**Hand-over note: visit to a growers' machinery ring**

The ring runs its own machines on members' vegetable farms and pays for every repair. It wants an electric tool carrier that straddles one bed, with a rear lift and a four-row seeder. The operator walks beside it with a hand control. We expect 100 a year, at a middle price.

**Field**
- Wheel paths are 1.5 m apart, centre to centre. With the seeder off, it must pass over a 350 mm crop.
- Rain, mud and dust. It works on 10 % slopes and must stop and stand there unattended.
- An emergency stop within reach from behind.

**Transport:** at most 2.0 m wide, 1.8 m long and 280 kg, seeder included, for their trailers.

**Drive:** 2 kW in all. About 1 m/s when sowing, 2 m/s between beds. Members already swap 44 V, 15 Ah battery packs between tools, and it must run on those, for three hours of sowing.

**Hitch:** ASAE S320 category 0, with 15.9 mm pins, lower shoulders 508 mm apart and the top pin 305 mm higher. It carries 360 kg at the pins, implement included, and stands 1 kN of draft at the soil. With no implement on, the frame carries 4.4 kN of crates.

**Seeder**
- Rows 315 mm apart, to match their hoes.
- Pelleted seed of about 4 mm, one every 65 mm, changeable from 55 to 80 mm.
- Depth adjustable to 20 mm. Each row follows 40 mm of rise or fall.
- 120 mm clear of the soil when lifted at the headland.
- Seed is changed in the field without tools.

**Repairs:** punctures are common and are mended in a barn with hand tools.

**Our shop:** we cut, bend, weld and turn metal. Moulds pay only for pieces needed by the hundred. Our tumbler takes small plates only; long ones are deburred by hand.

## Design

**What the bed and the hitch ask for**

Three load cases size this machine. The hitch carries 360 kg, or 3.53 kN. The soil pulls back with 1 kN. Without an implement, 4.4 kN lies on the frame. I assume 220 kg for the machine with its seeder, 39 kg of that being the seeder.

Where the implement hangs comes first. Behind the rear wheels, 400 mm past the axle, the full hitch load makes 1.41 kN m. Without its seeder the machine weighs 1.78 kN, and even with its centre 0.5 m ahead of that axle it answers with only 0.89 kN m, so it rears up. I therefore put the hitch pins 148 mm ahead of the rear axle and leave the rear of the frame open. More than half of the seeder's length then lies between the wheels, which also keeps the machine short.

Four driven wheels or two? With a grip of 0.5, four wheels under 220 kg pull 1.08 kN. Two of them, under half the weight, pull 0.54 kN, which is less than the draft. So I drive all four, 500 W each, and steer by running the sides at different speeds. Steered front wheels would scrub the headland less, but they need kingpins, a linkage and room to swing beside the bed.

**A frame that is open behind**

Each wheel stands in an inverted U of 4 mm S355. Two 38 mm square rails join the forks on each side, 820 mm from axle to axle. Both cross tubes lie on top of the front forks, above the crop.

The hitch load sits 672 mm behind the middle of these tubes, which makes 2.37 kN m. U-bolts at the lift tower's cheeks let the tubes take it in torsion. Each of the four half tubes gets 593 N m, and with a 6 mm wall the shear is 593,000 / (2 × 1024 × 6) = 48 MPa. Bending adds 3,530 / 4 × 575 / 6,500 = 78 MPa, together √(78² + 3 × 48²) = 114 MPa. The hitch sinks about 15 mm from that twist; a 3 mm wall would make it 22 mm.

In the rails, the rear reaction of 1.45 kN a side acts 708 mm from the first bolt hole of the front fork. That is 512 N m a rail and about 160 MPa on the drilled section. Steel sleeves keep the bolts from crushing the rails. The crate load, even if all of it stood at the middle of the cross tubes, gives about 157 MPa at their bolt holes.

**Torque inside an 8 inch rim**

A chain from a motor on the frame would run in mud beside every wheel. I put the motor in the hub. A bought frameless motor of this size gives 1.7 N m rated and 5.2 N m peak, so it needs gears. Two planetary stages with fixed carriers each give 132 / 24 = 5.5, together 30.25. After losses I count on 45 N m rated and 140 N m for ten seconds. At a 210 mm radius, four wheels pull 0.86 kN continuously and 2.67 kN briefly. At 115 rpm the machine runs at 2.5 m/s.

The first ring drives the second sun through an aluminium drum, and the second ring sits in the hub shell. The carriers are keyed to a 42CrMo4 axle. Flats on the axle and two 8 mm torque arms pass the reaction to the fork. Suns and planets are hobbed from 16MnCr5 and case-hardened. Shell and cover are sand-cast aluminium, turned all over. The inboard rim flange comes off with six screws, so a tyre is changed while the gears stay closed. The fork's slots are open below, and the motor cable leaves through the hollow axle to a plug, so a whole wheel drops out.

**Lifting level**

A single hinged arm would tilt the seeder as it rises. Two 450 mm links, 350 mm apart, keep it level and raise it 240 mm from its working height. A bought electric screw actuator with a load brake pushes the upper link; hydraulics would add a pump, a tank and hoses for one movement. The worst place is the top, where the lever is down to 144 mm: 3.53 kN × 450 × cos 37° / 144 = 8.8 kN. Links, frame and friction bring my estimate to about 10 kN, against 12 kN available. The full lift from sowing takes about 9 s.

The draft acts 586 mm below the lower pivots. That moment runs up the legs of a Y-shaped frame, so a closed tube under each leg takes it in torsion. The implement's studs drop into open hooks, and lock pins 113 mm below them set its pitch.

**Four rows that follow the soil**

Each row hangs on its own pair of 180 mm links, which let it rise 52 mm and fall 47 mm. Its frame also rocks 5.5° each way, so its front and rear wheels both stay down.

An electric motor on every seed roller would need four more drives and a speed signal. I let a lugged front wheel turn the roller instead, by chain and gears. The wheel is 250 mm across, the roller turns at half its speed and has 24 pockets: 2 × 785 / 24 = 65 mm. Change sprockets of 10 to 14 teeth, 24 a pair, give five steps from 47 to 92 mm. A box that comes with the machine is to hold four each of 10, 11, 13 and 14 teeth, and four seed rollers with 23 pockets. Slots set the shoe down by up to 24 mm. With one pin drawn, meter and hopper lift out to be emptied; with one more clip off, the roller comes out.

**What a hundred a year pays for**

Plates are laser-cut and bent, tubes sawn, round pieces turned. Only the seeder's wheels, press tyres, hoppers, lids and chain guards get permanent moulds, at 400 to 800 of each piece a year. The meters have undercuts on several sides and are sintered from nylon, as are the control housings. The four big tyres, bearings, seals, chains, actuator and packs are bought.

**Wires, assembly, service**

Two packs slide into the tower, each behind its own fuse, switch pole and contactor. One power cable and one bus cable run down each side from controller to controller and plug in from outside, so the sealed cases stay shut.

Each fork takes its controller first and then its wheel, which is built aside. Two forks slide onto a pair of rails, and saddles draw up under them. The tower with its cross tubes is clamped on the left side, and then the right side goes under the tubes. Lift, controls and seeder follow, then the power box, and the packs go in last.

**Check against the brief**

The model doesn't yet have the hub brakes that this list asks for, nor the parts in the seeder's box: the change sprockets and the seed rollers with 23 pockets are still to be drawn.

- Paths 1.5 m: met. Crop 350 mm: met, with about 390 mm under the hooks at their lowest.
- Width: met, 1.77 m over the covers and about 1.8 m with the pendant's cable. Length: met, about 1.6 m.
- Mass under 280 kg: to be tested. I estimate 220 kg, and the plates may bring it nearer 250, still without the hub brakes.
- 2 kW, 1 m/s and 2 m/s: met by rating.
- Three hours: to be tested. Two packs hold 1.32 kWh, which allows 440 W on average. The cradles suit packs of 96 × 300 × 120 mm with M8 side threads; the ring must confirm that its members' packs match.
- Category 0 sizes: met, with 15.9 mm pins, shoulders 508 mm apart and the top pin 305 mm higher.
- 360 kg at the hitch: cross tubes, rails and actuator bear it by calculation, at the pins only; the whole hitch is to be tested. With its centre 400 mm behind the pins, the full load makes 3.53 × (0.400 − 0.148) = 0.89 kN m about the rear axle and the front wheels lift, while the stress in the rails grows to 160 × (672 + 400) / 672 = 255 MPa, too much for rough ground. So an engraved plate on the back of the Y-shaped frame cuts the load with its reach: 360 kg at the pins, 270 kg at 200 mm behind them, 180 kg at 400 mm and none further back. The rails alone would bear 360 × 672 / 1072 = 226 kg at 400 mm; the rest is for the front wheels. On a 10 % climb, with the machine's centre about 0.5 m up and the load's 0.6 m, 180 kg makes 1.77 × (0.252 + 0.06) = 0.55 kN m against 1.78 × (0.5 − 0.05) = 0.80 kN m. That leaves about 0.3 kN on the front wheels without any weights.
- 1 kN of draft: the tube under each leg of the hitch frame stands its 586 / 2 = 293 N m, at 293,000 / (2 × 459 × 3) = 106 MPa in shear, but the motors can't pull it all day, since 0.86 kN is their continuous limit before rolling resistance. With the seeder's weight on the soil and its springs taking 4 × 90 N off the wheels, these also slip at about (1.78 − 0.36) × 0.5 = 0.7 kN at a grip of 0.5.
- 4.4 kN on the frame: cross tubes and rails bear it by calculation (all on one side, it makes 2,200 × 0.82 / 4 = 451 N m a rail, below the hitch's 512); forks and axles are to be tested.
- Row pitch, 65 mm spacing, 20 mm depth and 40 mm following: met. Other spacings from 55 to 80 mm: open until the parts in the box are drawn, which then cover them in steps. The change sprockets give 47, 55, 77 and 92 mm and miss 80 mm by 3 mm; the seed roller with 23 pockets, run on the 77 mm pair, closes that gap: 2 × 785 × 13 / 11 / 23 = 81 mm. Singling of 4 mm pellets: to be tested.
- Headland clearance: met, about 150 mm with the shoes set deepest and the rows hanging.
- Seed change without tools, punctures with hand tools: met.
- Emergency stop: met for reach, at the right rear, 0.56 m up. Stopping on a 10 % descent isn't shown: the braking torque of the shorted motors has to be worked out.
- Hand control: a joystick on a cable, drawn about 0.7 m long; the length for walking beside the machine is still to be set.
- Working on 10 % slopes: with the seeder the climb takes 215 N of the 860 N that the motors give continuously; the soil's drag is to be tested. With 360 kg on the hitch the climb takes 530 N and leaves 330 N for rolling, so on soft soil it is short-time work.
- Standing unattended on a slope: missed. There is no parking brake. The shorted motors let it creep, so it must be parked across the slope with the implement down. Before release each hub needs a brake that a spring closes and current opens, good for at least (2.07 + 4.4) kN × 0.1 × 210 / 2 = 68 N m at the wheel: the machine may come to 250 kg, or 2.07 kN without its seeder, and facing downhill with the crates over the front axle, two wheels hold nearly all of it; its room, current and price have to be worked out.
- Rain, mud and dust: seals and gaskets are in place; to be tested.
- Price: not costed. Brushing the edges of the long plates by hand is labour that I accept.

design.py (build123d, millimetres) builds the pieces and their assembly, and ends with product, the parts list, where each made piece names the folder of its shop programs. Its other words: bodies: what moves as one, the first standing still; joins: how the copies of a body hold; joints: a tree, each at 0 in the pose drawn; flexible: thin and springy; stops: copies that meet at the end of a range; loops: pins that close a linkage; couples: gears, screws, belts and cables; rolls: how it runs on the floor; springs: their two ends; cables: drawn only; order: each copy with the way it comes from, and how far; show: about six seconds of the product at work; along: threaded on before the wire is fixed; digs: goes into the ground; carries: the load of its use; yearly: how many are made in a year; spec: the ratings, loads, sizes and flows of such a product; drives: what moves each axis; tools: tool points with their payload. Part 1 of 5:

FILE: design.py
"""Electric bed-straddling tool carrier with four geared hub motors, a category 0 lift and a four-row seeder."""
from functools import cache
from math import acos, asin, atan2, cos, degrees, hypot, pi, radians, sin, sqrt, tan

from build123d import *


# ---- Vehicle: x to the right, y forward, origin on the ground between the rear wheels
TRACK, WHEELBASE = 1500, 820
TYRE_D, TYRE_W, LUGS, LUG_W, LUG_SLANT = 420, 108, 16, 13, 38
AXLE_Z = TYRE_D / 2
PLATE, THICK, THIN = 4, 6, 2  # steel plate; the inside radius of a bend is one thickness, unless given
TUBE, TUBE_WALL = 38, 3
TUBE_R = TUBE_WALL + 1
CROSS_WALL, HEAVY, SLEEVE_D = 6, 8, 12  # the cross tubes carry the lift; sleeves keep the bolts from crushing the rails
RAIL_X, RAIL_L = 57, 1270
CROSS_Y, CROSS_L = 88, 1720
CLAMP_L, CLAMP_W, CLAMP_H = 140, 116, 36
CLAMP_BOLT_Y, TOWER_BOLT_X = 24, 38  # modules and tower are bolted through; the cross tubes slide in their clamps
CLEAR = {3: 3.4, 4: 4.5, 5: 5.5, 6: 6.6, 8: 9, 10: 11}  # ISO 273, medium
CLINCH = (8.7, 11, 4)  # M6 self-clinching nut: hole, body, height
CLINCH_M8 = (10.5, 12.7, 5.5)
LIMITER, LIMITER_HOLE = (6.3, 8), 8.2  # steel sleeves take the M6 screws' preload past a plastic wall
CHAMFER = 0.5
EDGE_BREAK = 0.3  # plates too long for the tumbler have their cut edges brushed to this

# ---- Wheel module: origin on the axle, +x outboard
FORK_HALF, FORK_TOP, FORK_FOOT, FORK_SHOULDER = 88, 370, -25, 14
FORK_L, FORK_FOOT_L, FORK_TAPER_Z = 300, 190, 330
FORK_OUT = FORK_HALF + PLATE
INSERT_HALF, SADDLE_TRAVEL = FORK_HALF - 0.3, 2  # saddle and shelf slide into the coated fork; the saddle rises in slots until it bears on the rails
RAIL_Z = FORK_TOP - PLATE - TUBE / 2
SADDLE_Z, SADDLE_L, SADDLE_FOOT, SADDLE_TAB = RAIL_Z - TUBE / 2, 300, 288, 75
SHELF_Z, SHELF_L, SHELF_H, SHELF_TAB = 224, 250, 36, 60
SIDE_SCREW_Y, SADDLE_SCREW_Z, SHELF_SCREW_Z = 88, 302, 248
ARM_SCREW_Z = 50
COVER_DEPTH, COVER_T, COVER_R, COVER_TOP = 42, 2, 6, 352
COVER_NOTCH_W, COVER_NOTCH_Z = 90, 35  # the cover is cut away round the axle's nut
STANDOFF_L = COVER_DEPTH - COVER_T
GROMMET_D, MOTOR_PLUG, MOTOR_PLUG_AT = 18, (16, 64), (116, 120)  # the plug passes the grommet's hole
GROMMET_NOTCH = 26  # the saddle's flanges pass the inner plate's grommet, the way in for an implement's cable
MOTOR_PLUG_END, CLIP_BARB = (12, 20), 0.6  # the motor's half passes through torque arm and axle nut

# ---- Hub motor: z along the axle, +z outboard
AXLE_D, AXLE_END, AXLE_THREAD, AXLE_FLATS, AXLE_BORE = 20, 108, 16, 12, 8  # M16 x 1.5 ends
COLLAR_D, COLLAR_Z, STATOR_SEAT_D, ROTOR_BEARING_Z = 28, 45, 24, 34
LEAD_HOLE_Z, LEAD_HOLE_ANGLE = 58.5, 50
SPOT_FACE_D, SPOT_FACE_AT = 10, 14  # square to the slanted cable way, so that its drill starts true
AXLE_SHOULDER = FORK_HALF - HEAVY  # the torque arms lie inside the fork
HUB_BEARING_Z, SEAL_Z, HUB_END, SEAL_D = 57, 71, 79, 35  # DIN 3760 seals
BEARINGS = {"6204": (20, 47, 14), "6906": (30, 47, 9), "6804": (20, 32, 7), "6000": (10, 26, 8)}
BEAD_R, RIM_HALF, RIM_FLANGE_R, RIM_FLANGE_T = 101, 38, 113, 6  # 8 inch rim, 3 inches wide
HUB_BORE_R, HUB_SCREW_R, HUB_SCREWS, HUB_FACE_Z = 91, 96, 6, 47
SPIGOT_Z, ORING_Z, ORING_CORD, ORING_GROOVE = 29, 33.5, 2, (1.55, 2.7)
VALVE_R, VALVE_Z, VALVE_HOLE = 95, -12, 11
FLANGE_BORE_R, FLANGE_WEB, FLANGE_PLAY = 87, 4, 0.1  # the inboard flange comes off for a tyre change, and the motor stays shut
GEAR_M, SUN_TEETH, PLANET_TEETH, RING_TEETH, PLANETS, BACKLASH = 1.25, 24, 54, 132, 3, 0.08  # two stages of 5.5 to 1
PLANET_R = GEAR_M * (SUN_TEETH + PLANET_TEETH) / 2
STAGE_Z = (13, -29)  # the outboard face of each sun's teeth
SUN_W, SUN_SPIGOT, SUN_SEAT_D, SUN_BORE = 12, 6, 26, 20.6
GEAR_W, GEAR_DROP, RING_D = 10, 11, 176
RING_PINS, RING_PIN_D, RING_PIN_HOLE, RING_PIN_DEPTH = 6, 3, 3.1, 2.5  # radial pins carry each ring's torque when its seat is warm
PLANET_LIP, PLANET_HUB_R = 2.5, 16  # the lip lies between bearing and carrier, and so keeps the planet on
CARRIER_DROP, CARRIER_D, CARRIER_T, CARRIER_HUB_D, CARRIER_L = 14, 118, 8, 34, 13
CARRIER_WINDOW_D, CARRIER_WINDOW_R = 24, 38
OUTPUT_HUB_L, OUTPUT_L = 18, 27.5  # the output carrier runs on as a sleeve through the inboard bearing
SLEEVE_PLAY = 0.03  # f7: the sleeve stands still and slides into that bearing, which is pressed into the shell beforehand
PIN_D, PIN_COLLAR_D, PIN_END = 10, 14, 13.2
KEY_W, KEY_L, KEY_SEAT, KEY_WAY = 6, (12, 25), 3.5, 2.8  # DIN 6885 B, for the first and the output carrier
CIRCLIP_D, CIRCLIP_T, CIRCLIP_GROOVE = 19, 1.2, 1.3  # DIN 471
STATOR_R, STATOR_Z, STATOR_STACK, END_TURNS, COILS, MAGNETS = 62, 26, 16, 5, 18, 20
MAGNET_R, MAGNET_Z, MAGNET_L, BELL_WALL = 68.5, 24, 20, 3
BELL_PILOT_D, BELL_SCREW_R, BELL_VENT_R, BELL_VENT_D = 34, 25, 46, 14
DRUM_D, DRUM_WEB_Z = 180, -16
HALL_R, HALL_SPAN, BOARD_T = (38, 66), 60, 1.6
HALL_Z = STATOR_Z + STATOR_STACK + END_TURNS
KNURL_FIT, PRESS_FIT, SEAT_FIT, BEAD_FIT = 0.09, 0.04, 0.02, 4.5  # interference on the diameter; the bearing seats in aluminium are N7
PLANET_FIT = 0.01  # a ground M6 seat: in steel a tighter one takes up the bearing's play

# ---- Motor controller: origin under the middle of its floor
CASE, CASE_WALL, CASE_FLOOR, CASE_LEDGE, CASE_POCKET_R = (100, 134, 38), 7, 4.5, 9, 16
CASE_SCREWS, DRIVER_SCREWS, DRIVER_BOARD = (89, 123), (66, 96), (82, 116)
CASE_WELLS = ((86, 80), (57, 120))
CASE_PORT_X, CASE_PORT_Z, CASE_X = 17, 22, -14
SOCKET_L, TERMINAL_IN = 42, 16  # feed and bus plug in from outside, so the case stays shut
LID_GROOVE, LID_GROOVE_IN = (2.5, 1.5), 3.75  # squeezes a 2 mm cord by a quarter
PAD_X, PAD, DRIVER_PLUG_Y = 12, (28, 66, 5), 48
MOTOR_CABLE_Z = SHELF_Z + PLATE + CASE_PORT_Z

# ---- Lift tower: origin midway between the cross tubes, on their top
TOWER = (0, WHEELBASE, AXLE_Z + FORK_TOP + TUBE)
TOWER_HALF = 169
ROOF = ((-117, 160), (-117, 268), (-30, 268), (134, 192), (134, 137))  # middle of the plate
DECK_Y = (-135, 140)
RIB_Y, RIB_H = -112, 60
SEAT, U_BOLT_D, U_BOLT_Y, U_BOLT_L = (32, 78), 10, 24.5, 60  # U-bolts clamp the cross tubes at the cheeks, so that they share the lift's moment in torsion
PIVOT_Y, LOWER_PIVOT_Z, PIVOT_RISE = -150, -63, 350
LINK_L, LINK_ANGLE, LIFT_RANGE = 450, 4, (-12, 33)
ROD_D, ROD_HOLE, ROD_END = 16, 16.25, 5
PIVOT_TUBE_D, PIVOT_TUBE_WALL, BUSH_D, BUSH_L, BUSH_FLANGE, END_PLAY = 30, 5, 22, 16, (28, 3), 0.4  # ISO 2795 bushes
PIVOT_SHIM = 2  # stacked to suit the Y frame's width as welded, inside and outside its feet
UPPER_HALF, LOWER_HALF, MAST_HALF, FOOT_HALF = 42, 158, 50, 273
LINK_TOP, LINK_END_R = 34, 24
ACTUATOR_FOOT, ACTUATOR_EYE = (-148, 32), (330, -42)
ACTUATOR_PIN, ACTUATOR_FORK, ACTUATOR_EYE_W = 12.7, 10.5, 20
LIFT_CASE, CHEEK_WINDOW = (-10, 110), (-20, 212)
PACK, PACK_X, PACK_Y, CRADLE_H, KNOB_AT = (96, 300, 120), 110, -117, 50, (280, 28)  # the packs end behind the tyres and the rails' ends
CRADLE_L = 296
POWER_BOX, POWER_BOX_Z, POWER_PORT, POWER_PORT_Z = (200, 112, 60), 196, 27, 26
POWER_MOUNTS, POWER_POSTS, POWER_BOARD = ((-110, -43), (110, -43)), (100, 72), (172, 84)
FOAM_T, FOAM_GAP, COLLAR_R, BOSS_R = 2, 1.4, 2.7, 6  # collars round the lid screws leave the foam squeezed by 30 %
PACK_FUSE, FEED_FUSE, FUSE_H = (53, 20.5), (67, -3), 38  # ISO 8820-3 type E (maxi) blade fuses, in holders that bear their full 40 A
HOUSING_WALL, POST_H, TAPPING_PILOT, BOARD_PILOT, SWITCH_HOLE, SWITCH_SCREW = 3, 6, 2.8, 2.3, 37, 24
SWITCH_LEAD, SWITCH_STUDS = 9, (21, 6)  # the main switch has a pole for each pack

# ---- Y frame: origin on its lower pivot
FACE_Y, MAST_TOP = -40, 380
SHOULDER_Z, HIP_Z, FOOT_Z = 132, 24, -32
MAST_HOLES, MAST_HOLE_D = (170, 237), 46
FOOT_X, BRACE, BRACE_GAP = 228, (20, 30), 1.5  # a tube under each leg takes the draft's moment in torsion
HITCH_X, HITCH_PIN, HITCH_HOLE, HITCH_AT, MAST_H = 254, 15.9, 16.3, (-73, 25), 305  # ASAE S320 category 0: studs on shoulders 508 apart
STUD_L, STUD_HOLE_AT, STUD_HOLE = 42, 35, 7
HOOK_X, HOOK_RISE, HOOK_BEND, HOOK_TONGUE, HOOK_FLARE = HITCH_X + 3, 16, -116, 36, 25  # open hooks, flared to lead the shoulders in
LOCK_AT, LOCK_R, LOCK_PLAY, KEEPER_R, KEEPER_W = (-52, -88), 17, 0.8, 13, 14  # the lock pins set the toolbar's pitch, and their straps keep the studs down
TOP_ARM_X, TOP_ARM_Z, TOP_ARM_L, TOP_ARM_PITCH = 27, 305, 430, 60
TOOLBAR, TOOLBAR_L, TOOLBAR_AT = 50, 1140, (-96, -56)
LOAD_PLATE, LOAD_PLATE_Z = (90, 50, 1), 112  # on the back of the Y face, under the mast's holes

# ---- Row unit: bracket about the toolbar's middle, frame about the ground under the hopper
ROWS, ROW_PITCH = 4, 315
ROW_HALF, ROW_SHEET = 42, 3
ROW_PIVOT, ROW_RISE, ROW_LINK_L, ROW_LINK_ANGLE, ROW_RANGE = (25, -135), 60, 180, 20, (-17, 17)
ROW_PIN, ROW_HOLE, ROW_LINK_R, ROW_PLAY, ROW_BOLT_Z = 10, 10.4, 12, 0.5, 31
BRACKET_BEND_R, BRACKET_RELIEF = 9, 1  # the bracket's web carries the draft's moment past the toolbar
LINK_PIN_PLAY = 1  # under the clip, for the scatter of a folded link's width and its coat
SPRING_WIRE, SPRING_D, SPRING_COILS, SPRING_FREE = 3.2, 24, 34, 148
SPRING_ANCHORS, SPRING_Z = (95, 110, 125), 428  # the spring presses the row down with about 115, 90 or 65 N
HEAD_HALF, HEAD_Y, HEAD_FOOT = ROW_HALF - 0.3, 76, 175
PITCH_AT, PITCH_STOP, PITCH_RANGE = (96, 128), (110, 215), (-5.5, 5.5)  # the frame rocks on the head, so both wheels follow a step of 50
ROW_Y, ROLLER_AT, DRIVE_R, PRESS_Y, PRESS_R = -140, (-19, 185), 125, -285, 112
METER_M, METER_TEETH, METER_BACKLASH, MESH_ANGLE, METER_GEAR_X = 2, (36, 18), 0.2, -30, (-33, -25)  # the gears part as the meter lifts out
CHAIN_PITCH, SPROCKET_TEETH, CHAIN_SPAN, CHAIN_ROLLER, CHAIN_X = 12.7, 12, 17, 7.75, -58  # ISO 606 081; change sprockets of 10 to 14 teeth, 24 a pair, set the spacing
CHAIN_W, CHAIN_H, CHAIN_SLACK = 10.2, 9, 0.3
SLIPPER, SLIPPER_AT, SLIPPER_TRAVEL = (12, 20), 108, 24  # set in its slot, it takes up the chain's slack side
SHAFT_D, JOURNAL, DRIVE_FLAT, SHAFT_FLAT, RUNNING_PLAY = 14, 12, 6, 5, 0.06  # with its clip off, a shaft draws out to the left
HUB_HALF, SHAFT_ENDS, ROW_BUSH_D = 40.7, (-62.5, 49.5), {-1: 16, 1: 14}
FORK_REAR_HALF, JOGGLE_Y, BAND_Z = 59, (-112, -150), (92, 132)
SHOE_HALF, SHOE_WEDGE, SHOE_Y, SHOE_H = 14, 16, (-69, -30), 118  # a closed prow; the seed falls between its wings into the furrow
HOLDER_Z, SHOE_SCREWS, SOWING_DEPTH = (60, 162), ((-50, 150), (-50, 112)), 24  # the most that the shoe can be set down
COVERER_Y, COVERER_TOE, COVERER_L, COVERER_H = (-108, -80), 30, 48, 40  # two blades turn the furrow's shoulders back in
COVERER_SCREWS, COVERER_DEPTH = ((-94, 146), (-94, 114)), 12
GUARD_SCREWS, GUARD_R, GUARD_DEPTH = (44, 170), 44, 26
GUARD_WELL_R, GUARD_FILLET = 6.5, 1  # inside corners are rounded with half the wall, outside ones with a wall more
ROLLER_D, ROLLER_W, POCKETS, POCKET_D, POCKET_DEPTH, POCKET_MOUTH = 60, 20, 24, 5, 2.6, 6.4  # a 4.4 mm pellet every 65 mm; other rollers take other seed
HOPPER_Y, HOPPER_Z, HOPPER_WALL, NECK_H = -12, 232, 2, 14
HOPPER_LIP, LIP_H, BARB, BARB_W, BARB_SLOPE = 1.2, 2, 0.8, 16, 35
GATE_POCKET = (3.5, 12, 0.7)  # under the lid, on both sides: clears the gate's vestige on the hopper's rim
HOPPER = ((0, 52, 56), (NECK_H, 53, 57), (70, 80, 116), (112, 84, 124))  # height, width, length
DRIVE_HALF, DRIVE_LUGS, LUG_H, PRESS_HALF, PRESS_TYRE_T, MOULD_WALL, DRAFT = 33, 30, 7, 55, 6, 2.5, 1

TYRE_STRETCH = 2.3  # the press tyre is moulded this much under its wheel's radius
SCRAPER_GAP, SCRAPER_TRAVEL = 3, 6  # from the stretched tyre, and set in slots

# ---- Seed meter: (y, z) about the roller's axis. It lifts out with its hopper when one pin is drawn
METER_WALL, METER_BOSS, METER_FORK, METER_PIN, CHUTE_Z = 3, (22, 18), (48, 30), (-46, 18), -64
THROAT_Y, THROAT_Z, BRUSH_T, BRUSH_TOP, BRUSH_SCREW_Z = (-21, 17.6), 30, 10, 43, 35
EXIT_ANGLE, FELT, FELT_SQUEEZE = -40, (14, 20, 3), 0.3  # the roller comes out this way; the felt keeps fine seed from running past it
EJECTOR_T, EJECTOR_GROOVE, EJECTOR_R, EJECTOR_SCREWS = 0.5, 0.9, 25, ((29, -38), (39, -38))  # along and across the roller's way out
ROLLER_SHAFT_ENDS = (-36.5, 24)

# ---- Operator's controls
STALK_Y, STALK_D, STALK_WALL, STALK_RUN, STALK_LEAN, STALK_BEND_R = 280, 22, 2, (50, 235), 12, 66
TAB_H, TAB_R = 18, 11
STALK_BOLT_X, STALK_BOLT_Y = 30, 28
DISPLAY, DISPLAY_R, DISPLAY_TILT, DISPLAY_LUG, VISOR = (176, 124, 36), 14, 20, (-80, 16), 34
SCREEN, SCREEN_R, SCREEN_Y, DISPLAY_BOARD, DISPLAY_POSTS = (112, 68), 3, -6, (130, 90), (120, 80)
BOND_GAP, BOND_LAND = 1, 1  # the screen lies on a land round its window, in a bed of elastic polyurethane glue
DISPLAY_PORT_X, DISPLAY_PORT_Y, DISPLAY_PORT_Z = (-60, -36), -26, 17
DISPLAY_PLUGS = ((-48, -28), (-33, -36), (50, -26), (0, 30))  # bus, stop button, pendant, screen
STOP_SIDE, STOP_SLEEVE, STOP_ROOM, STOP_HOLE = 46, 20, 46, 22  # IEC 60947-5-1 mounting hole
PENDANT_X, PENDANT_HEAD, PENDANT_GRIP = 105, (56, 76, 30), (36, 46, 100)
JOYSTICK_Y = 10


# ---------------------------------------------------------------- sketching aids
def polar(r, angle):
    return r * cos(radians(angle)), r * sin(radians(angle))


def grid(w, h):
    return [(i * w / 2, j * h / 2) for i in (-1, 1) for j in (-1, 1)]


def outline(*corners):
    """A face through corners (x, y), or (x, y, radius) where one is rounded."""
    points, runs = [Vector(*c[:2]) for c in corners], []
    for k, (c, p) in enumerate(zip(corners, points)):
        a, b = (points[k - 1] - p).normalized(), (points[(k + 1) % len(points)] - p).normalized()
        r, half = c[2] if len(c) > 2 else 0, radians(a.get_angle(b)) / 2
        runs.append([p + a * (r / tan(half)), p + (a + b).normalized() * (r / sin(half) - r), p + b * (r / tan(half))] if r else [p])
    edges = []
    for run, after in zip(runs, runs[1:] + runs[:1]):
        if len(run) > 1:
            edges.append(Edge.make_three_point_arc(*run))
        if (after[0] - run[-1]).length > 1e-6:
            edges.append(Edge.make_line(run[-1], after[0]))
    return Face(Wire(edges))


def symmetric(*corners):
    """The corners of one side, and their mirror images about x = 0."""
    return [*corners, *((-c[0], *c[1:]) for c in reversed(corners) if c[0])]


def folded(points, t, radius=None):
    """The section of a sheet t thick whose middle runs through points."""
    points, radius = [Vector(*p) for p in points], radius or t
    ways = [(b - a).normalized() for a, b in zip(points, points[1:])]
    sides = {1: [], -1: []}
    for p, a, b in zip(points, ways[:1] + ways, ways + ways[-1:]):
        across, turn = Vector(-a.Y - b.Y, a.X + b.X) / (1 + a.dot(b)), a.cross(b).Z
        for side, corners in sides.items():
            q = p + across * (side * t / 2)
            corners.append((q.X, q.Y, 0 if abs(turn) < 1e-9 else radius + t * (turn * side < 0)))
    return outline(*sides[1], *reversed(sides[-1]))


def channel(half, back, tips, t, radius=None):
    """The section of a channel, from its half width outside and the levels of its back and its tips."""
    web = back + (t / 2 if tips > back else -t / 2)
    return folded(symmetric((half - t / 2, web), (half - t / 2, tips))[1::-1] + [(t / 2 - half, web), (t / 2 - half, tips)], t, radius)


def chamfered(*corners):
    """The half section of a turned piece from corners (r, z), or (r, z, chamfer)."""
    points, out = [Vector(*c[:2]) for c in corners], []
    for k, (c, p) in enumerate(zip(corners, points)):
        near = (points[k - 1], points[(k + 1) % len(points)])
        out += [p + (q - p).normalized() * c[2] for q in near] if len(c) > 2 else [p]
    return [(p.X, p.Y) for p in out]


def notch(r, root, top, width):
    """The corners of a groove in a turned diameter, going down."""
    return (r, top), (root, top), (root, top - width), (r, top - width)


def turned(section):
    """The half section stood on the XZ plane, ready to revolve about z."""
    return Plane.XZ * outline(*section)


@cache
def drilled(d, depth):
    """The room that a drill leaves under the origin, with its point."""
    with BuildPart() as room:
        revolve(turned([(0, 0), (d / 2, 0), (d / 2, -depth), (0, -depth - d / 2 / tan(radians(59)))]), Axis.Z)
    return room.part


def tooth_flanks(teeth, inner, outer, backlash, steps=2, module=GEAR_M):
    """Points up one involute flank and down the other, for each tooth; the first tooth lies on +x."""
    base = module * teeth / 2 * cos(radians(20))
    involute = lambda r: degrees(tan(acos(base / r)) - acos(base / r))
    half = lambda r: 90 / teeth - degrees(backlash / module / teeth) + involute(module * teeth / 2) - involute(max(r, base))
    radii = [inner + (outer - inner) * k / steps for k in range(steps + 1)]
    return [[polar(r, 360 * k / teeth + side * half(r)) for r in radii[::-side]] for k in range(teeth) for side in (-1, 1)]


def toothed(flanks):
    """The face inside the flanks of a gear."""
    edges = []
    for flank, after in zip(flanks, flanks[1:] + flanks[:1]):
        edges += [Edge.make_three_point_arc(*flank), Edge.make_line(flank[-1], after[0])]
    return Face(Wire(edges))


def spur(teeth, module=GEAR_M, backlash=BACKLASH):
    return toothed(tooth_flanks(teeth, module * (teeth / 2 - 1.25), module * (teeth / 2 + 1), backlash, module=module))


def ring_gaps(steps=2):
    return tooth_flanks(RING_TEETH, GEAR_M * (RING_TEETH / 2 - 1), GEAR_M * (RING_TEETH / 2 + 1.25), -BACKLASH, steps)


def is_side(face, part, t):
    """Whether a face is one of the two sides of a plate t thick."""
    spot = face.edges()[0] @ 0.5
    within, beyond = (part.is_inside(spot - face.normal_at(spot) * (t + step)) for step in (-0.01, 0.01))
    return within and not beyond


def break_edges(plate, t, size, holes_over=PIVOT_TUBE_D + 1, but=lambda edge: False):
    """Chamfers the outline and the windows of a plate on both sides; holes that screws, pins and tubes fill stay as cut. A size of 0 leaves it as the laser does."""
    if size:
        rims = [edge for face in plate.faces() if is_side(face, plate.part, t) for edge in face.edges() if not (edge.is_closed and 2 * edge.radius < holes_over)]
        chamfer([edge for edge in rims if rims.count(edge) == 1 and not but(edge)], size)


def facing(at, way, x_dir=None):
    """A place at a point, with its z along way."""
    return Plane(origin=at, z_dir=way, x_dir=x_dir).location


def side_plane(x):
    return Plane.YZ.offset(x)


# ---------------------------------------------------------------- standard parts
NUT_FLATS = {5: 8, 8: 13, 10: 16, 16: 24}
GLAND_NUT_FLATS = {12: 17, 16: 22}
CAP_HEADS = {3: (5.5, 2.5), 4: (7, 3), 5: (8.5, 4), 6: (10, 5), 8: (13, 6), 10: (16, 8)}  # head, key
BUTTON_HEADS = {5: (9.5, 2.75, 3), 6: (10.5, 3.3, 4)}  # head, height, key
WASHER_M8 = (8.4, 16, 1.6)
E_CLIPS = {7: (14, 0.9), 9: (18.5, 1.1), 12: (23, 1.3)}  # DIN 6799: outside, thickness
R_CLIPS = {10: 2, 12: 2, 15.9: 2.4}  # pin, wire


@cache
def make_screw(standard, d, length):
    tip = min(0.12 * d, 0.6)
    shank = [(d / 2 - tip, -length), (d / 2, tip - length)]
    if standard == "ISO4762":
        head, key = CAP_HEADS[d]
        top, rim = d, [(d / 2, 0), (head / 2, 0), (head / 2, 0.9 * d), (head / 2 - 0.08 * d, d)]
    elif standard == "ISO7380":
        head, top, key = BUTTON_HEADS[d]
        rim = [(d / 2, 0), (head / 2, 0), (head / 2, 0.15 * top), (0.4 * head, 0.65 * top), (0.26 * head, top)]
    elif standard == "ISO10642":
        top, key, rim = 0, 2, [(d / 2, -0.62 * d), (1.12 * d, 0)]
    else:  # pan-head tapping screw
        shank = [(0.1 * d, -length), (d / 2, 0.8 * d - length)]
        top, key, rim = 0.83 * d, 0.6 * d, [(d / 2, 0), (0.95 * d, 0), (0.95 * d, 0.48 * d), (0.63 * d, 0.83 * d)]
    with BuildPart() as screw:
        revolve(turned([(0, -length), *shank, *rim, (0, top)]), Axis.Z)
        with BuildSketch(Plane.XY.offset(top)):
            RegularPolygon(key / 2, 6, major_radius=False)
        extrude(amount=-0.55 * (top or 2.4), mode=Mode.SUBTRACT)
    return screw.part


@cache
def make_nut(d, height, collar=0, flats=None):
    flats = flats or NUT_FLATS[d]
    with BuildPart() as nut:
        with BuildSketch():
            RegularPolygon(flats / 2, 6, major_radius=False)
        extrude(amount=height)
        if collar:
            with Locations((0, 0, height)):
                Cone(0.47 * flats, 0.4 * flats, collar, align=(Align.CENTER, Align.CENTER, Align.MIN))
        Hole(d / 2)
    return nut.part


@cache
def make_ring(bore, outside, width):
    with BuildPart() as ring:
        with BuildSketch():
            Circle(outside / 2)
            Circle(bore / 2, mode=Mode.SUBTRACT)
        extrude(amount=width)
    return ring.part


@cache
def make_dowel(d, length):
    with BuildPart() as dowel:
        revolve(turned(chamfered((0, length), (d / 2, length, 0.3), (d / 2, 0, 0.3), (0, 0))), Axis.Z)
    return dowel.part


@cache
def make_clinch_nut(d, shank, body, height):
    with BuildPart() as nut:
        revolve(turned([(d / 2, -0.9), (shank / 2, -0.9), (shank / 2, 0), (body / 2, 0), (body / 2, height), (d / 2, height)]), Axis.Z)
    return nut.part


def make_bearing_ring(size, outer):
    bore, outside, width = BEARINGS[size]
    race = bore + 0.32 * (outside - bore)
    return make_ring(race + 0.6, outside, width) if outer else make_ring(bore, race, width)


@cache
def make_clip(groove, outside, t, mouth):
    with BuildPart() as clip:
        with BuildSketch():
            Circle(outside / 2)
            Circle(groove / 2, mode=Mode.SUBTRACT)
            Polygon((0, -mouth / 2), (outside / 2, -mouth / 2 - 1), (outside / 2, mouth / 2 + 1), (0, mouth / 2), align=None, mode=Mode.SUBTRACT)
        extrude(amount=t)
    return clip.part


def make_e_clip(groove):
    return make_clip(groove, *E_CLIPS[groove], 0.74 * groove)


@cache
def make_clevis_pin(d, grip, groove):
    """Headed pin with a groove for an E-clip; origin under the head."""
    with BuildPart() as pin:
        revolve(turned(chamfered((0, 3), (0.72 * d, 3, CHAMFER), (0.72 * d, 0), (d / 2, 0), *notch(d / 2, groove / 2, -grip, E_CLIPS[groove][1] + 0.05), (d / 2, -grip - 4.5, 1), (0, -grip - 4.5))), Axis.Z)
    return pin.part


@cache
def make_r_clip(d):
    """Origin on the pin's axis; the straight leg lies along x."""
    wire = R_CLIPS[d]
    hug, back = (d + wire) / 2, -1.7 * d
    apex, waist = hug / cos(radians(35)), hug * (1 / cos(radians(35)) - tan(radians(35)))
    with BuildPart() as clip:
        with BuildLine():
            FilletPolyline((d, 0), (back, 0), (back, apex), (back + 0.6 * d, apex), (-hug, waist), (0, apex), (hug, waist), (d + wire, hug), radius=wire)
        with BuildSketch(side_plane(d)):
            Circle(wire / 2)
        sweep()
    return clip.part


@cache
def make_lock_pin(d, grip):
    """Headed pin with a cross hole for an R-clip; origin under the head."""
    wire = R_CLIPS[d]
    with BuildPart() as pin:
        revolve(turned(chamfered((0, 3), (0.72 * d, 3, CHAMFER), (0.72 * d, 0), (d / 2, 0), (d / 2, -grip - 3.5 * wire, wire), (0, -grip - 3.5 * wire))), Axis.Z)
        with Locations(Plane.YZ), Locations((0, -grip - wire / 2)):
            Hole(wire / 2 + 0.25)
    return pin.part


@cache
def make_u_bolt():
    """Origin inside its square bend."""
    with BuildPart() as bolt:
        with BuildLine(Plane.YZ):
            FilletPolyline((U_BOLT_Y, U_BOLT_L), (U_BOLT_Y, -U_BOLT_D / 2), (-U_BOLT_Y, -U_BOLT_D / 2), (-U_BOLT_Y, U_BOLT_L), radius=U_BOLT_D / 2 + TUBE_R)
        with BuildSketch(Plane.XY.offset(U_BOLT_L)):
            with Locations((0, U_BOLT_Y)):
                Circle(U_BOLT_D / 2)
        sweep()
    return bolt.part


@cache
def make_flanged_bush(bore, outside, length, flange_d, flange_t):
    """Origin under the flange."""
    with BuildPart() as bush:
        revolve(turned(chamfered((bore / 2, flange_t, 0.3), (flange_d / 2, flange_t), (flange_d / 2, 0), (outside / 2, 0), (outside / 2, flange_t - length, 0.3), (bore / 2, flange_t - length))), Axis.Z)
    return bush.part


@cache
def make_gland(d, cable):
    flats, height = d + 3, 13 + 0.75 * d
    with BuildPart() as gland:
        revolve(turned([(0, -8), (d / 2, -8), (d / 2, 0), (0.45 * flats, 0), (0.45 * flats, 5.5), (0.55 * flats, 5.5), (0.55 * flats, height - 5), (0.4 * flats, height), (0, height)]), Axis.Z)
        with BuildSketch():
            RegularPolygon(flats / 2, 6, major_radius=False)
        extrude(amount=3.5)
        Hole(cable / 2)
    return gland.part


@cache
def make_bus_socket(length):
    """IEC 61076-2-101 M12 panel socket, five pins, with its keyed plug screwed on."""
    with BuildPart() as socket:
        revolve(turned([(0, -8), (6, -8), (6, 6), (7.5, 6), (7.5, 18), (6.5, 18), (6.5, length - 8), (4, length), (0, length)]), Axis.Z)
        with BuildSketch():
            RegularPolygon(7.5, 6, major_radius=False)
        extrude(amount=3)
    return socket.part


@cache
def make_power_socket():
    """M16 panel socket, two pins, with its keyed plug locked on."""
    with BuildPart() as socket:
        revolve(turned([(0, -8), (8, -8), (8, 6), (10.5, 6), (10.5, 18), (9, 18), (9, SOCKET_L - 8), (5.5, SOCKET_L), (0, SOCKET_L)]), Axis.Z)
        with BuildSketch():
            RegularPolygon(9.5, 6, major_radius=False)
        extrude(amount=3)
    return socket.part


@cache
def make_blind_plug():
    with BuildPart() as plug:
        revolve(turned(chamfered((0, 3), (10, 3, 1), (10, 0), (8, 0), (8, -7, CHAMFER), (0, -7))), Axis.Z)
    return plug.part


@cache
def make_tube_plug(side, wall=TUBE_WALL):
    with BuildPart() as plug:
        with BuildSketch():
            RectangleRounded(side, side, wall + 1)
        extrude(amount=4)
        chamfer(plug.faces().sort_by(Axis.Z)[-1].edges(), 1.5)
        with BuildSketch():
            RectangleRounded(side - 2 * wall + KNURL_FIT, side - 2 * wall + KNURL_FIT, 2)
            RectangleRounded(side - 2 * wall - 4, side - 2 * wall - 4, 1, mode=Mode.SUBTRACT)
        extrude(amount=-14)
    return plug.part


@cache
def make_cable_tie(on_stalk=False):
    """Goes round a tube and the two cables that lie along its +x side."""
    r, h = STALK_D / 2, TUBE / 2
    corners = [(-r, -r, r - 0.1), (r + 1, -r), (r + 8.5, -8), (r + 8.5, 8), (r + 1, r), (-r, r, r - 0.1)] if on_stalk else [(-h, -h), (h, -h), (h + 9.6, -11), (h + 9.6, 11), (h, h), (-h, h)]
    with BuildPart() as tie:
        with BuildSketch():
            add(outline(*corners))
            offset(amount=1.2)
            add(outline(*corners), mode=Mode.SUBTRACT)
        extrude(amount=2.4, both=True)
    return tie.part


@cache
def make_motor_plug():
    (d, length), (end, seam) = MOTOR_PLUG, MOTOR_PLUG_END
    with BuildPart() as plug:
        revolve(turned([(0, 10), (3, 10), (3, 0), (4.5, 0), (end / 2, 8), (end / 2, seam), (d / 2, seam), (d / 2, length - 14), (4.5, length), (3, length), (3, length - 10), (0, length - 10)]), Axis.Z)
    return plug.part


@cache
def make_plug_clip():
    """Origin on the plug's axis; its foot sticks to the fork."""
    r, foot = MOTOR_PLUG[0] / 2, FORK_OUT - MOTOR_PLUG_AT[0]
    with BuildPart() as clip:
        with BuildSketch():
            Circle(r + 1.5)
            Rectangle(-foot, 5, align=(Align.MAX, Align.CENTER))
            with Locations((foot, 0)):
                Rectangle(2, 26, align=(Align.MIN, Align.CENTER))
            Circle(r, mode=Mode.SUBTRACT)
            Rectangle(2 * r, 2 * (r - CLIP_BARB), align=(Align.MIN, Align.CENTER), mode=Mode.SUBTRACT)
        extrude(amount=10, both=True)
    return clip.part


@cache
def make_standoff():
    with BuildPart() as standoff:
        with BuildSketch():
            RegularPolygon(5, 6, major_radius=False)
        extrude(amount=STANDOFF_L)
        Cylinder(3, 12, align=(Align.CENTER, Align.CENTER, Align.MAX))
        with Locations((0, 0, STANDOFF_L)):
            Hole(3, 14)
    return standoff.part


@cache
def make_grommet():
    r = GROMMET_D / 2
    with BuildPart() as grommet:
        revolve(turned([(3.5, 2), (r + 2, 2), (r + 2, 0), (r, 0), (r, -PLATE), (r + 1, -PLATE), (r - 0.5, -PLATE - 2), (3.5, -PLATE - 2)]), Axis.Z)
    return grommet.part


@cache
def make_knob_screw(d, length, knob):
    with BuildPart() as screw:
        revolve(turned(chamfered((0, 0.7 * knob), (knob / 2, 0.7 * knob, 1), (knob / 2, 0.35 * knob), (d, 0.35 * knob), (d, 0), (d / 2, 0), (d / 2, -length, CHAMFER), (0, -length))), Axis.Z)
        with PolarLocations(0.58 * knob, 6):
            Hole(0.15 * knob)
    return screw.part


@cache
def make_box_tube(side, length, wall=TUBE_WALL, holes=()):
    """Square steel tube along z, drilled across along y at holes (z, diameter)."""
    with BuildPart() as tube:
        with BuildSketch():
            RectangleRounded(side, side, wall + 1)
            RectangleRounded(side - 2 * wall, side - 2 * wall, 1, mode=Mode.SUBTRACT)
        extrude(amount=length / 2, both=True)
        for z, d in holes:
            with Locations(Plane.XZ), Locations((0, z)):
                Hole(d / 2)
    return tube.part


# ---------------------------------------------------------------- hub motor
KEY_Z = [z - CARRIER_DROP - (length + 1) / 2 for z, length in zip(STAGE_Z, KEY_L)]
CIRCLIP_TOPS = [z - CARRIER_DROP + CIRCLIP_GROOVE for z in STAGE_Z]
KEY_SEATS = [(z, length + KEY_W) for z, length in zip(KEY_Z, KEY_L)]
STATOR_SEAT_R = (STATOR_SEAT_D + PRESS_FIT) / 2
AXLE_SECTION = chamfered(
    (AXLE_BORE / 2, AXLE_END, CHAMFER), (AXLE_THREAD / 2, AXLE_END, 1.2), (AXLE_THREAD / 2, AXLE_SHOULDER), (AXLE_D / 2, AXLE_SHOULDER, CHAMFER), (AXLE_D / 2, HUB_BEARING_Z),
    (COLLAR_D / 2, HUB_BEARING_Z), (COLLAR_D / 2, COLLAR_Z), (STATOR_SEAT_R, COLLAR_Z), (STATOR_SEAT_R, ROTOR_BEARING_Z, CHAMFER), (AXLE_D / 2, ROTOR_BEARING_Z),
    *(corner for top in CIRCLIP_TOPS for corner in notch(AXLE_D / 2, CIRCLIP_D / 2, top, CIRCLIP_GROOVE)),
    (AXLE_D / 2, -AXLE_SHOULDER, CHAMFER), (AXLE_THREAD / 2, -AXLE_SHOULDER), (AXLE_THREAD / 2, -AXLE_END, 1.2), (0, -AXLE_END), (0, LEAD_HOLE_Z - 4.5), (AXLE_BORE / 2, LEAD_HOLE_Z - 3))


@cache
def make_axle():
    with BuildPart() as axle:
        revolve(turned(AXLE_SECTION), Axis.Z)
        with Locations(*[(0, y, z) for y, z in grid(AXLE_FLATS + 10, 2 * AXLE_SHOULDER + 30)]):  # flats for the torque arms and the fork's slots
            Box(30, 10, 30, mode=Mode.SUBTRACT)
        for side, seats in ((1, KEY_SEATS), (-1, KEY_SEATS[1:])):  # the output carrier has two keys
            with BuildSketch(side_plane(side * (AXLE_D / 2 - KEY_SEAT))):
                for z, length in seats:
                    with Locations((0, z)):
                        SlotOverall(length, KEY_W, rotation=90)
            extrude(amount=side * KEY_W, mode=Mode.SUBTRACT)
        with Locations(Location((0, 0, LEAD_HOLE_Z), (0, 180 + LEAD_HOLE_ANGLE, 0))):  # the cable's way to the stator
            Cylinder(AXLE_BORE / 2, 30, align=(Align.CENTER, Align.CENTER, Align.MIN), mode=Mode.SUBTRACT)
            with Locations((0, 0, SPOT_FACE_AT)):
                Cylinder(SPOT_FACE_D / 2, 30, align=(Align.CENTER, Align.CENTER, Align.MIN), mode=Mode.SUBTRACT)
    return axle.part


@cache
def make_key(length):
    with BuildPart() as key:
        with BuildSketch():
            Rectangle(length, KEY_W)
        extrude(amount=KEY_W)
    return key.part


@cache
def make_stator():
    top = STATOR_Z + STATOR_STACK
    with BuildPart() as stator:
        revolve(turned([(STATOR_SEAT_D / 2, COLLAR_Z), (15, COLLAR_Z), (15, top), (42, top), (42, STATOR_Z), (36, STATOR_Z), (36, top - 4), (16, top - 4), (16, ROTOR_BEARING_Z + 1), (STATOR_SEAT_D / 2, ROTOR_BEARING_Z + 1)]), Axis.Z)
        with BuildSketch(Plane.XY.offset(STATOR_Z)):  # pole shoes
            Circle(STATOR_R)
            Circle(STATOR_R - 4, mode=Mode.SUBTRACT)
            with PolarLocations(STATOR_R - 2, COILS, 180 / COILS):
                Rectangle(8, 2.5, mode=Mode.SUBTRACT)
        extrude(amount=STATOR_STACK)
        with Locations((0, 0, STATOR_Z + STATOR_STACK / 2)), PolarLocations(50, COILS):  # coils
            Box(17, 13.5, STATOR_STACK + 2 * END_TURNS)
        with Locations((-32, 0, top + 4)):  # where the leads are joined
            Box(8, 16, 8)
        with Locations((-14, 0, COLLAR_Z)):  # the cable's way past the hub
            Box(8, 8, 2 * (COLLAR_Z - top), mode=Mode.SUBTRACT)
    return stator.part


@cache
def make_magnet_ring():
    with BuildPart() as ring:
        with BuildSketch():
            Circle(MAGNET_R - 0.03)
            Circle(STATOR_R + 0.5, mode=Mode.SUBTRACT)
            with PolarLocations(STATOR_R + 1, MAGNETS):
                Rectangle(4, 2, mode=Mode.SUBTRACT)
        extrude(amount=MAGNET_L)
    return ring.part


HALL_CORNERS = [polar(r, a) for r, a in ((HALL_R[1], -HALL_SPAN / 2), (HALL_R[1], 0), (HALL_R[1], HALL_SPAN / 2), (HALL_R[0], HALL_SPAN / 2), (HALL_R[0], 0), (HALL_R[0], -HALL_SPAN / 2))]


@cache
def make_hall_board():
    with BuildPart() as board:
        with BuildSketch():
            with BuildLine():
                ThreePointArc(*HALL_CORNERS[:3])
                Line(*HALL_CORNERS[2:4])
                ThreePointArc(*HALL_CORNERS[3:])
                Line(HALL_CORNERS[5], HALL_CORNERS[0])
            make_face()
        extrude(amount=BOARD_T)
    return board.part


BELL_H, BELL_R = MAGNET_Z + MAGNET_L - STAGE_Z[0], MAGNET_R + BELL_WALL
BELL_SECTION = chamfered(
    (MAGNET_R, BELL_H, CHAMFER), (BELL_R, BELL_H, CHAMFER), (BELL_R, 0, 1), (BELL_PILOT_D / 2, 0), (BELL_PILOT_D / 2, BELL_WALL, CHAMFER),
    (MAGNET_R - 2, BELL_WALL, 1), (MAGNET_R - 2, BELL_H - MAGNET_L), (MAGNET_R, BELL_H - MAGNET_L))
BELL_SCREWS = [polar(BELL_SCREW_R, 120 * k) for k in range(3)]
BELL_VENTS = [polar(BELL_VENT_R, 120 * k + 60) for k in range(3)]


@cache
def make_rotor_bell():
    with BuildPart() as bell:
        revolve(turned(BELL_SECTION), Axis.Z)
        with Locations(*BELL_VENTS):
            Hole(BELL_VENT_D / 2)
        with Locations(*[facing(at, (0, 0, -1)) for at in BELL_SCREWS]):
            CounterSinkHole(CLEAR[3] / 2, 3.36, counter_sink_angle=90)
    return bell.part


ROTOR_HUB_H, ROTOR_FLANGE_Z, ROTOR_SEAT_R = ROTOR_BEARING_Z - STAGE_Z[0] - 0.5, BELL_WALL + 5, (BEARINGS["6804"][1] - SEAT_FIT) / 2
ROTOR_HUB_SECTION = chamfered(
    (ROTOR_SEAT_R, ROTOR_HUB_H, CHAMFER), (20, ROTOR_HUB_H, CHAMFER), (20, ROTOR_FLANGE_Z), (30, ROTOR_FLANGE_Z, CHAMFER), (30, BELL_WALL, CHAMFER), (BELL_PILOT_D / 2 - 0.02, BELL_WALL),
    (BELL_PILOT_D / 2 - 0.02, 0, CHAMFER), (SUN_SEAT_D / 2, 0, 0.3), (SUN_SEAT_D / 2, SUN_SPIGOT + 1), (ROTOR_SEAT_R, SUN_SPIGOT + 1))


@cache
def make_rotor_hub():
    with BuildPart() as hub:
        revolve(turned(ROTOR_HUB_SECTION), Axis.Z)
        with Locations(*BELL_SCREWS):
            Hole(3 / 2)
    return hub.part


SUN_TIP_R, PLANET_TIP_R, SUN_SPIGOT_R = GEAR_M * (SUN_TEETH / 2 + 1), GEAR_M * (PLANET_TEETH / 2 + 1), (SUN_SEAT_D + KNURL_FIT) / 2
SUN_SECTION = chamfered((SUN_BORE / 2, SUN_SPIGOT), (SUN_SPIGOT_R, SUN_SPIGOT, CHAMFER), (SUN_SPIGOT_R, 0), (SUN_TIP_R, 0), (SUN_TIP_R, -SUN_W), (SUN_BORE / 2, -SUN_W, CHAMFER))
PLANET_SEAT_R, PLANET_SEAT_L = (BEARINGS["6000"][1] - PLANET_FIT) / 2, BEARINGS["6000"][2]
PLANET_SECTION = chamfered(
    (PLANET_SEAT_R, GEAR_W, CHAMFER), (PLANET_TIP_R, GEAR_W), (PLANET_TIP_R, 0), (PLANET_HUB_R, 0, 1), (PLANET_HUB_R, -PLANET_LIP), (PLANET_SEAT_R - 2, -PLANET_LIP), (PLANET_SEAT_R - 2, 0), (PLANET_SEAT_R, 0))


@cache
def make_sun_gear():
    with BuildPart() as sun:
        extrude(spur(SUN_TEETH), amount=SUN_W, dir=(0, 0, -1))
        Cylinder(SUN_SPIGOT_R, SUN_SPIGOT, align=(Align.CENTER, Align.CENTER, Align.MIN))  # knurled
        chamfer(sun.faces().sort_by(Axis.Z)[-1].edges(), CHAMFER)
        Hole(SUN_BORE / 2)
        chamfer(sun.faces().sort_by(Axis.Z)[0].inner_wires()[0].edges(), CHAMFER)
    return sun.part


@cache
def make_planet_gear():
    with BuildPart() as planet:
        revolve(turned(PLANET_SECTION), Axis.Z)
        with BuildSketch():
            Circle(PLANET_TIP_R + 1)
            add(spur(PLANET_TEETH), mode=Mode.SUBTRACT)
        extrude(amount=GEAR_W, mode=Mode.SUBTRACT)
    return planet.part


RING_R, RING_TIP_R = (RING_D + KNURL_FIT) / 2, GEAR_M * (RING_TEETH / 2 - 1)
RING_SECTION = chamfered((RING_TIP_R - 0.2, GEAR_W), (RING_R, GEAR_W, CHAMFER), (RING_R, 0, CHAMFER), (RING_TIP_R - 0.2, 0))
RING_PIN_ANGLES, RING_PHASE = [360 * (k + 0.5) / RING_PINS for k in range(RING_PINS)], 180 / RING_TEETH
RING_PIN_TIP = RING_R - RING_PIN_DEPTH + 0.2


def ring_pins(r, z, turn=0):
    """The place and the way out of each radial pin, at radius r."""
    return [((*polar(r, angle + turn), z), (*polar(1, angle + turn), 0)) for angle in RING_PIN_ANGLES]


@cache
def make_ring_gear():
    with BuildPart() as ring:
        revolve(turned(RING_SECTION), Axis.Z)  # knurled outside
        extrude(toothed(ring_gaps()), amount=GEAR_W, dir=(0, 0, 1), mode=Mode.SUBTRACT)
        with Locations(*[facing(*pin) for pin in ring_pins(RING_R, GEAR_W / 2, -RING_PHASE)]):  # each behind a tooth
            add(drilled(RING_PIN_HOLE, RING_PIN_DEPTH), mode=Mode.SUBTRACT)
    return ring.part


PIN_COLLAR = CARRIER_DROP - GEAR_DROP
PIN_CLIP_Z, PIN_GROOVE = PIN_COLLAR + PLANET_SEAT_L, E_CLIPS[7][1] + 0.05
PIN_SECTION = chamfered(
    (0, PIN_END), (PIN_D / 2, PIN_END, 0.3), *notch(PIN_D / 2, 7 / 2, PIN_CLIP_Z + PIN_GROOVE, PIN_GROOVE), (PIN_D / 2, PIN_COLLAR), (PIN_COLLAR_D / 2, PIN_COLLAR),
    (PIN_COLLAR_D / 2, 0), ((PIN_D + PRESS_FIT) / 2, 0), ((PIN_D + PRESS_FIT) / 2, -CARRIER_T, CHAMFER), (0, -CARRIER_T))


@cache
def make_planet_pin():
    with BuildPart() as pin:
        revolve(turned(PIN_SECTION), Axis.Z)
    return pin.part


PLANET_ANGLES = [360 * k / PLANETS for k in range(PLANETS)]
CARRIER_BORE = AXLE_D + 0.02
SLEEVE_R = (BEARINGS["6906"][0] - SLEEVE_PLAY) / 2
CARRIER_PLATE = [(CARRIER_BORE / 2, 0, 0.3), (CARRIER_D / 2, 0, CHAMFER), (CARRIER_D / 2, -CARRIER_T, CHAMFER), (CARRIER_HUB_D / 2, -CARRIER_T, 1)]
CARRIER_SECTIONS = (
    chamfered(*CARRIER_PLATE, (CARRIER_HUB_D / 2, -CARRIER_L, CHAMFER), (CARRIER_BORE / 2, -CARRIER_L, 0.3)),
    chamfered(*CARRIER_PLATE, (CARRIER_HUB_D / 2, -OUTPUT_HUB_L, 0.3), (SLEEVE_R, -OUTPUT_HUB_L), (SLEEVE_R, -OUTPUT_L, CHAMFER), (CARRIER_BORE / 2, -OUTPUT_L, 0.3)))


@cache
def make_carrier(stage):
    with BuildPart() as carrier:
        revolve(turned(CARRIER_SECTIONS[stage]), Axis.Z)
        with PolarLocations(PLANET_R, PLANETS):
            Hole(PIN_D / 2)
        with PolarLocations(CARRIER_WINDOW_R, PLANETS, 180 / PLANETS):
            Hole(CARRIER_WINDOW_D / 2)
        Box(AXLE_D + 2 * KEY_WAY, KEY_W, 3 * OUTPUT_L, mode=Mode.SUBTRACT)
    return carrier.part


DRUM_SEAT_Z, DRUM_BEARING_Z = STAGE_Z[0] - GEAR_DROP, STAGE_Z[1] + SUN_SPIGOT + 1
DRUM_SECTION = chamfered(
    (RING_D / 2, DRUM_SEAT_Z + GEAR_W, CHAMFER), (DRUM_D / 2, DRUM_SEAT_Z + GEAR_W), (DRUM_D / 2, DRUM_WEB_Z - 4, 2), (22, DRUM_WEB_Z - 4, 2), (22, STAGE_Z[1], CHAMFER), (SUN_SEAT_D / 2, STAGE_Z[1], 0.3),
    (SUN_SEAT_D / 2, DRUM_BEARING_Z), (ROTOR_SEAT_R, DRUM_BEARING_Z), (ROTOR_SEAT_R, DRUM_WEB_Z, CHAMFER), (RING_D / 2 - 2, DRUM_WEB_Z, 2), (RING_D / 2 - 2, DRUM_SEAT_Z), (RING_D / 2, DRUM_SEAT_Z))


@cache
def make_ring_drum():
    with BuildPart() as drum:
        revolve(turned(DRUM_SECTION), Axis.Z)
        with Locations(*[facing(*pin) for pin in ring_pins(DRUM_D / 2, DRUM_SEAT_Z + GEAR_W / 2)]):
            Hole(RING_PIN_D / 2, DRUM_D - RING_D)
    return drum.part

def hub_side(s):
    """The end wall that shell (s = -1) and cover (s = 1) share, from the cover's flange over the bearing boss to the inside."""
    seat = (BEARINGS["6204"][1] - SEAT_FIT) / 2
    corners = [(RIM_FLANGE_R, RIM_HALF, 1), (RIM_FLANGE_R, RIM_HALF + RIM_FLANGE_T, 1), (HUB_SCREW_R + 8, HUB_FACE_Z), (HUB_SCREW_R - 7, HUB_FACE_Z), (66, 59), (35, 59), (30, HUB_END, 1),
               (SEAL_D / 2, HUB_END, CHAMFER), (SEAL_D / 2, SEAL_Z), (seat, SEAL_Z), (seat, 53, 1), (64, 53), (RING_D / 2 - 3, 42)]
    return [(c[0], s * c[1], *c[2:]) for c in corners]


SHELL_SEAT_Z = STAGE_Z[1] - GEAR_DROP
SHELL_SECTION = chamfered(
    (HUB_BORE_R, RIM_HALF, 1), (BEAD_R, RIM_HALF, 1), (BEAD_R, -HUB_FACE_Z, 1), (FLANGE_BORE_R - 1, -HUB_FACE_Z), *hub_side(-1)[4:8], (SEAL_D / 2, -SEAL_Z, 1), *hub_side(-1)[9:],
    (RING_D / 2 - 3, SHELL_SEAT_Z), (RING_D / 2, SHELL_SEAT_Z), (RING_D / 2, SHELL_SEAT_Z + GEAR_W + 2, 1), (HUB_BORE_R, SHELL_SEAT_Z + GEAR_W + 2))
FLANGE_Z = -HUB_FACE_Z - FLANGE_WEB
FLANGE_SECTION = chamfered(
    (BEAD_R + FLANGE_PLAY, -RIM_HALF, CHAMFER), *hub_side(-1)[:2], (BEAD_R + 4, FLANGE_Z), (FLANGE_BORE_R, FLANGE_Z, CHAMFER), (FLANGE_BORE_R, -HUB_FACE_Z), (BEAD_R + FLANGE_PLAY, -HUB_FACE_Z))
SPIGOT_R = HUB_BORE_R - 0.04
COVER_SECTION = chamfered(
    *hub_side(1)[7::-1], (SPIGOT_R, RIM_HALF), *notch(SPIGOT_R, HUB_BORE_R - ORING_GROOVE[0], ORING_Z + ORING_GROOVE[1] / 2, ORING_GROOVE[1]), (SPIGOT_R, SPIGOT_Z, 1),
    (RING_D / 2 - 3, SPIGOT_Z, CHAMFER), *hub_side(1)[:7:-1])
HUB_SCREW_AT = [polar(HUB_SCREW_R, 360 * (k + 0.5) / HUB_SCREWS) for k in range(HUB_SCREWS)]
FLANGE_SCREW_AT = [polar(HUB_SCREW_R, 360 * (k + 0.25) / HUB_SCREWS) for k in range(HUB_SCREWS)]
HUB_TAP_DEPTH, VALVE_TAP_DEPTH, AIR_WAY_D = 17, 11, 3


@cache
def make_hub_shell():
    with BuildPart() as shell:
        revolve(turned(SHELL_SECTION), Axis.Z)
        with Locations((0, 0, RIM_HALF)), Locations(*HUB_SCREW_AT):
            Hole(5 / 2, HUB_TAP_DEPTH)
        with Locations((0, 0, -HUB_FACE_Z)), Locations(*FLANGE_SCREW_AT):
            Hole(5 / 2, HUB_TAP_DEPTH)
        with Locations((VALVE_R, 0, -HUB_FACE_Z)):  # the valve, and the air's way into the tyre
            Hole(6 / 2, VALVE_TAP_DEPTH)
            Hole(AIR_WAY_D / 2, HUB_FACE_Z + VALVE_Z + 2)
        with Locations(facing((BEAD_R, 0, VALVE_Z), (1, 0, 0))):
            Hole(AIR_WAY_D / 2, BEAD_R - VALVE_R)
        with Locations(*[facing(*pin) for pin in ring_pins(BEAD_R, SHELL_SEAT_Z + GEAR_W / 2)]):  # under the tyre's bead
            Hole(RING_PIN_D / 2, BEAD_R - RING_PIN_TIP)
    return shell.part


@cache
def make_rim_flange():
    with BuildPart() as flange:
        revolve(turned(FLANGE_SECTION), Axis.Z)
        with Locations(*FLANGE_SCREW_AT):
            Hole(CLEAR[5] / 2)
        with Locations((VALVE_R, 0)):
            Hole(VALVE_HOLE / 2)
    return flange.part


@cache
def make_hub_cover():
    with BuildPart() as cover:
        revolve(turned(COVER_SECTION), Axis.Z)
        with Locations(*HUB_SCREW_AT):
            Hole(CLEAR[5] / 2)
    return cover.part


@cache
def make_o_ring():
    with BuildPart() as ring:
        Torus(HUB_BORE_R - ORING_GROOVE[0] + ORING_CORD / 2 - 0.2, ORING_CORD / 2)
    return ring.part


@cache
def make_shaft_seal():
    with BuildPart() as seal:
        revolve(turned([(AXLE_D / 2, 7), (SEAL_D / 2, 7), (SEAL_D / 2, 0), (SEAL_D / 2 - 2, 0), (SEAL_D / 2 - 2, 5), (12.5, 5), (12.5, 1), (AXLE_D / 2 - 0.2, 1), (AXLE_D / 2 - 0.2, 2), (AXLE_D / 2 + 0.5, 4)]), Axis.Z)
    return seal.part


@cache
def make_valve():
    with BuildPart() as valve:
        revolve(turned([(0, 20), (4.5, 20), (4.5, 10), (3.8, 10), (3.8, 3), (5, 3), (5, 0), (3, 0), (3, -6), (0, -6)]), Axis.Z)
    return valve.part


@cache
def make_tyre():
    half, crown = TYRE_W / 2, AXLE_Z - 12
    section = lambda *corners: Plane.XZ * outline(*[(r, z, *rest) for z, r, *rest in symmetric(*corners)])
    with BuildPart() as tyre:
        revolve(section((RIM_HALF, BEAD_R - BEAD_FIT / 2), (RIM_HALF, RIM_FLANGE_R + 2), (half - 1, 140, 24), (half - 2, crown - 5, 26), (14, crown)), Axis.Z)
        for k in range(2 * LUGS):  # the lugs start left and right in turn
            run = Vector(0, sin(radians(LUG_SLANT)), (-1) ** k * cos(radians(LUG_SLANT)))
            with BuildSketch(Plane((0, 0, 0), x_dir=(1, 0, 0), z_dir=Vector(1, 0, 0).cross(run)).rotated((0, 0, 180 * k / LUGS))):
                add(outline((crown - 6, -6), (AXLE_Z, -4), (AXLE_Z, 14, 120), (AXLE_Z - 11, 66, 10), (crown - 36, 66), (crown - 36, 54), (crown - 14, 44)))
        extrude(amount=LUG_W / 2, both=True)
        revolve(section((RIM_HALF - 10, BEAD_R - BEAD_FIT), (RIM_HALF - 8, RIM_FLANGE_R + 3), (half - 7, 142, 18), (half - 8, crown - 11, 22)), Axis.Z, mode=Mode.SUBTRACT)
    return tyre.part


# ---------------------------------------------------------------- wheel module and frame
CLAMP_BOLTS = grid(2 * RAIL_X, 2 * CLAMP_BOLT_Y)
TOP_BOLTS = [(x, y + s * CROSS_Y) for s in (-1, 1) for x, y in CLAMP_BOLTS]
RAIL_BOLTS = grid(2 * RAIL_X, 2 * (CROSS_Y + CLAMP_BOLT_Y))  # the four that hold a rear module
RAIL_HOLES = tuple((z + y, SLEEVE_D) for z, bolts in ((WHEELBASE / 2, RAIL_BOLTS), (-WHEELBASE / 2, TOP_BOLTS)) for x, y in bolts if x > 0)
STOP_RAIL_HOLES = (*RAIL_HOLES, ((RAIL_L - STOP_SLEEVE) / 2, CLEAR[5]))
CROSS_HOLES = ((-TOWER_BOLT_X, CLEAR[8]), (TOWER_BOLT_X, CLEAR[8]))
SIDE_SCREWS = {z: [(s * SIDE_SCREW_Y, z) for s in (-1, 1)] for z in (SADDLE_SCREW_Z, SHELF_SCREW_Z)}
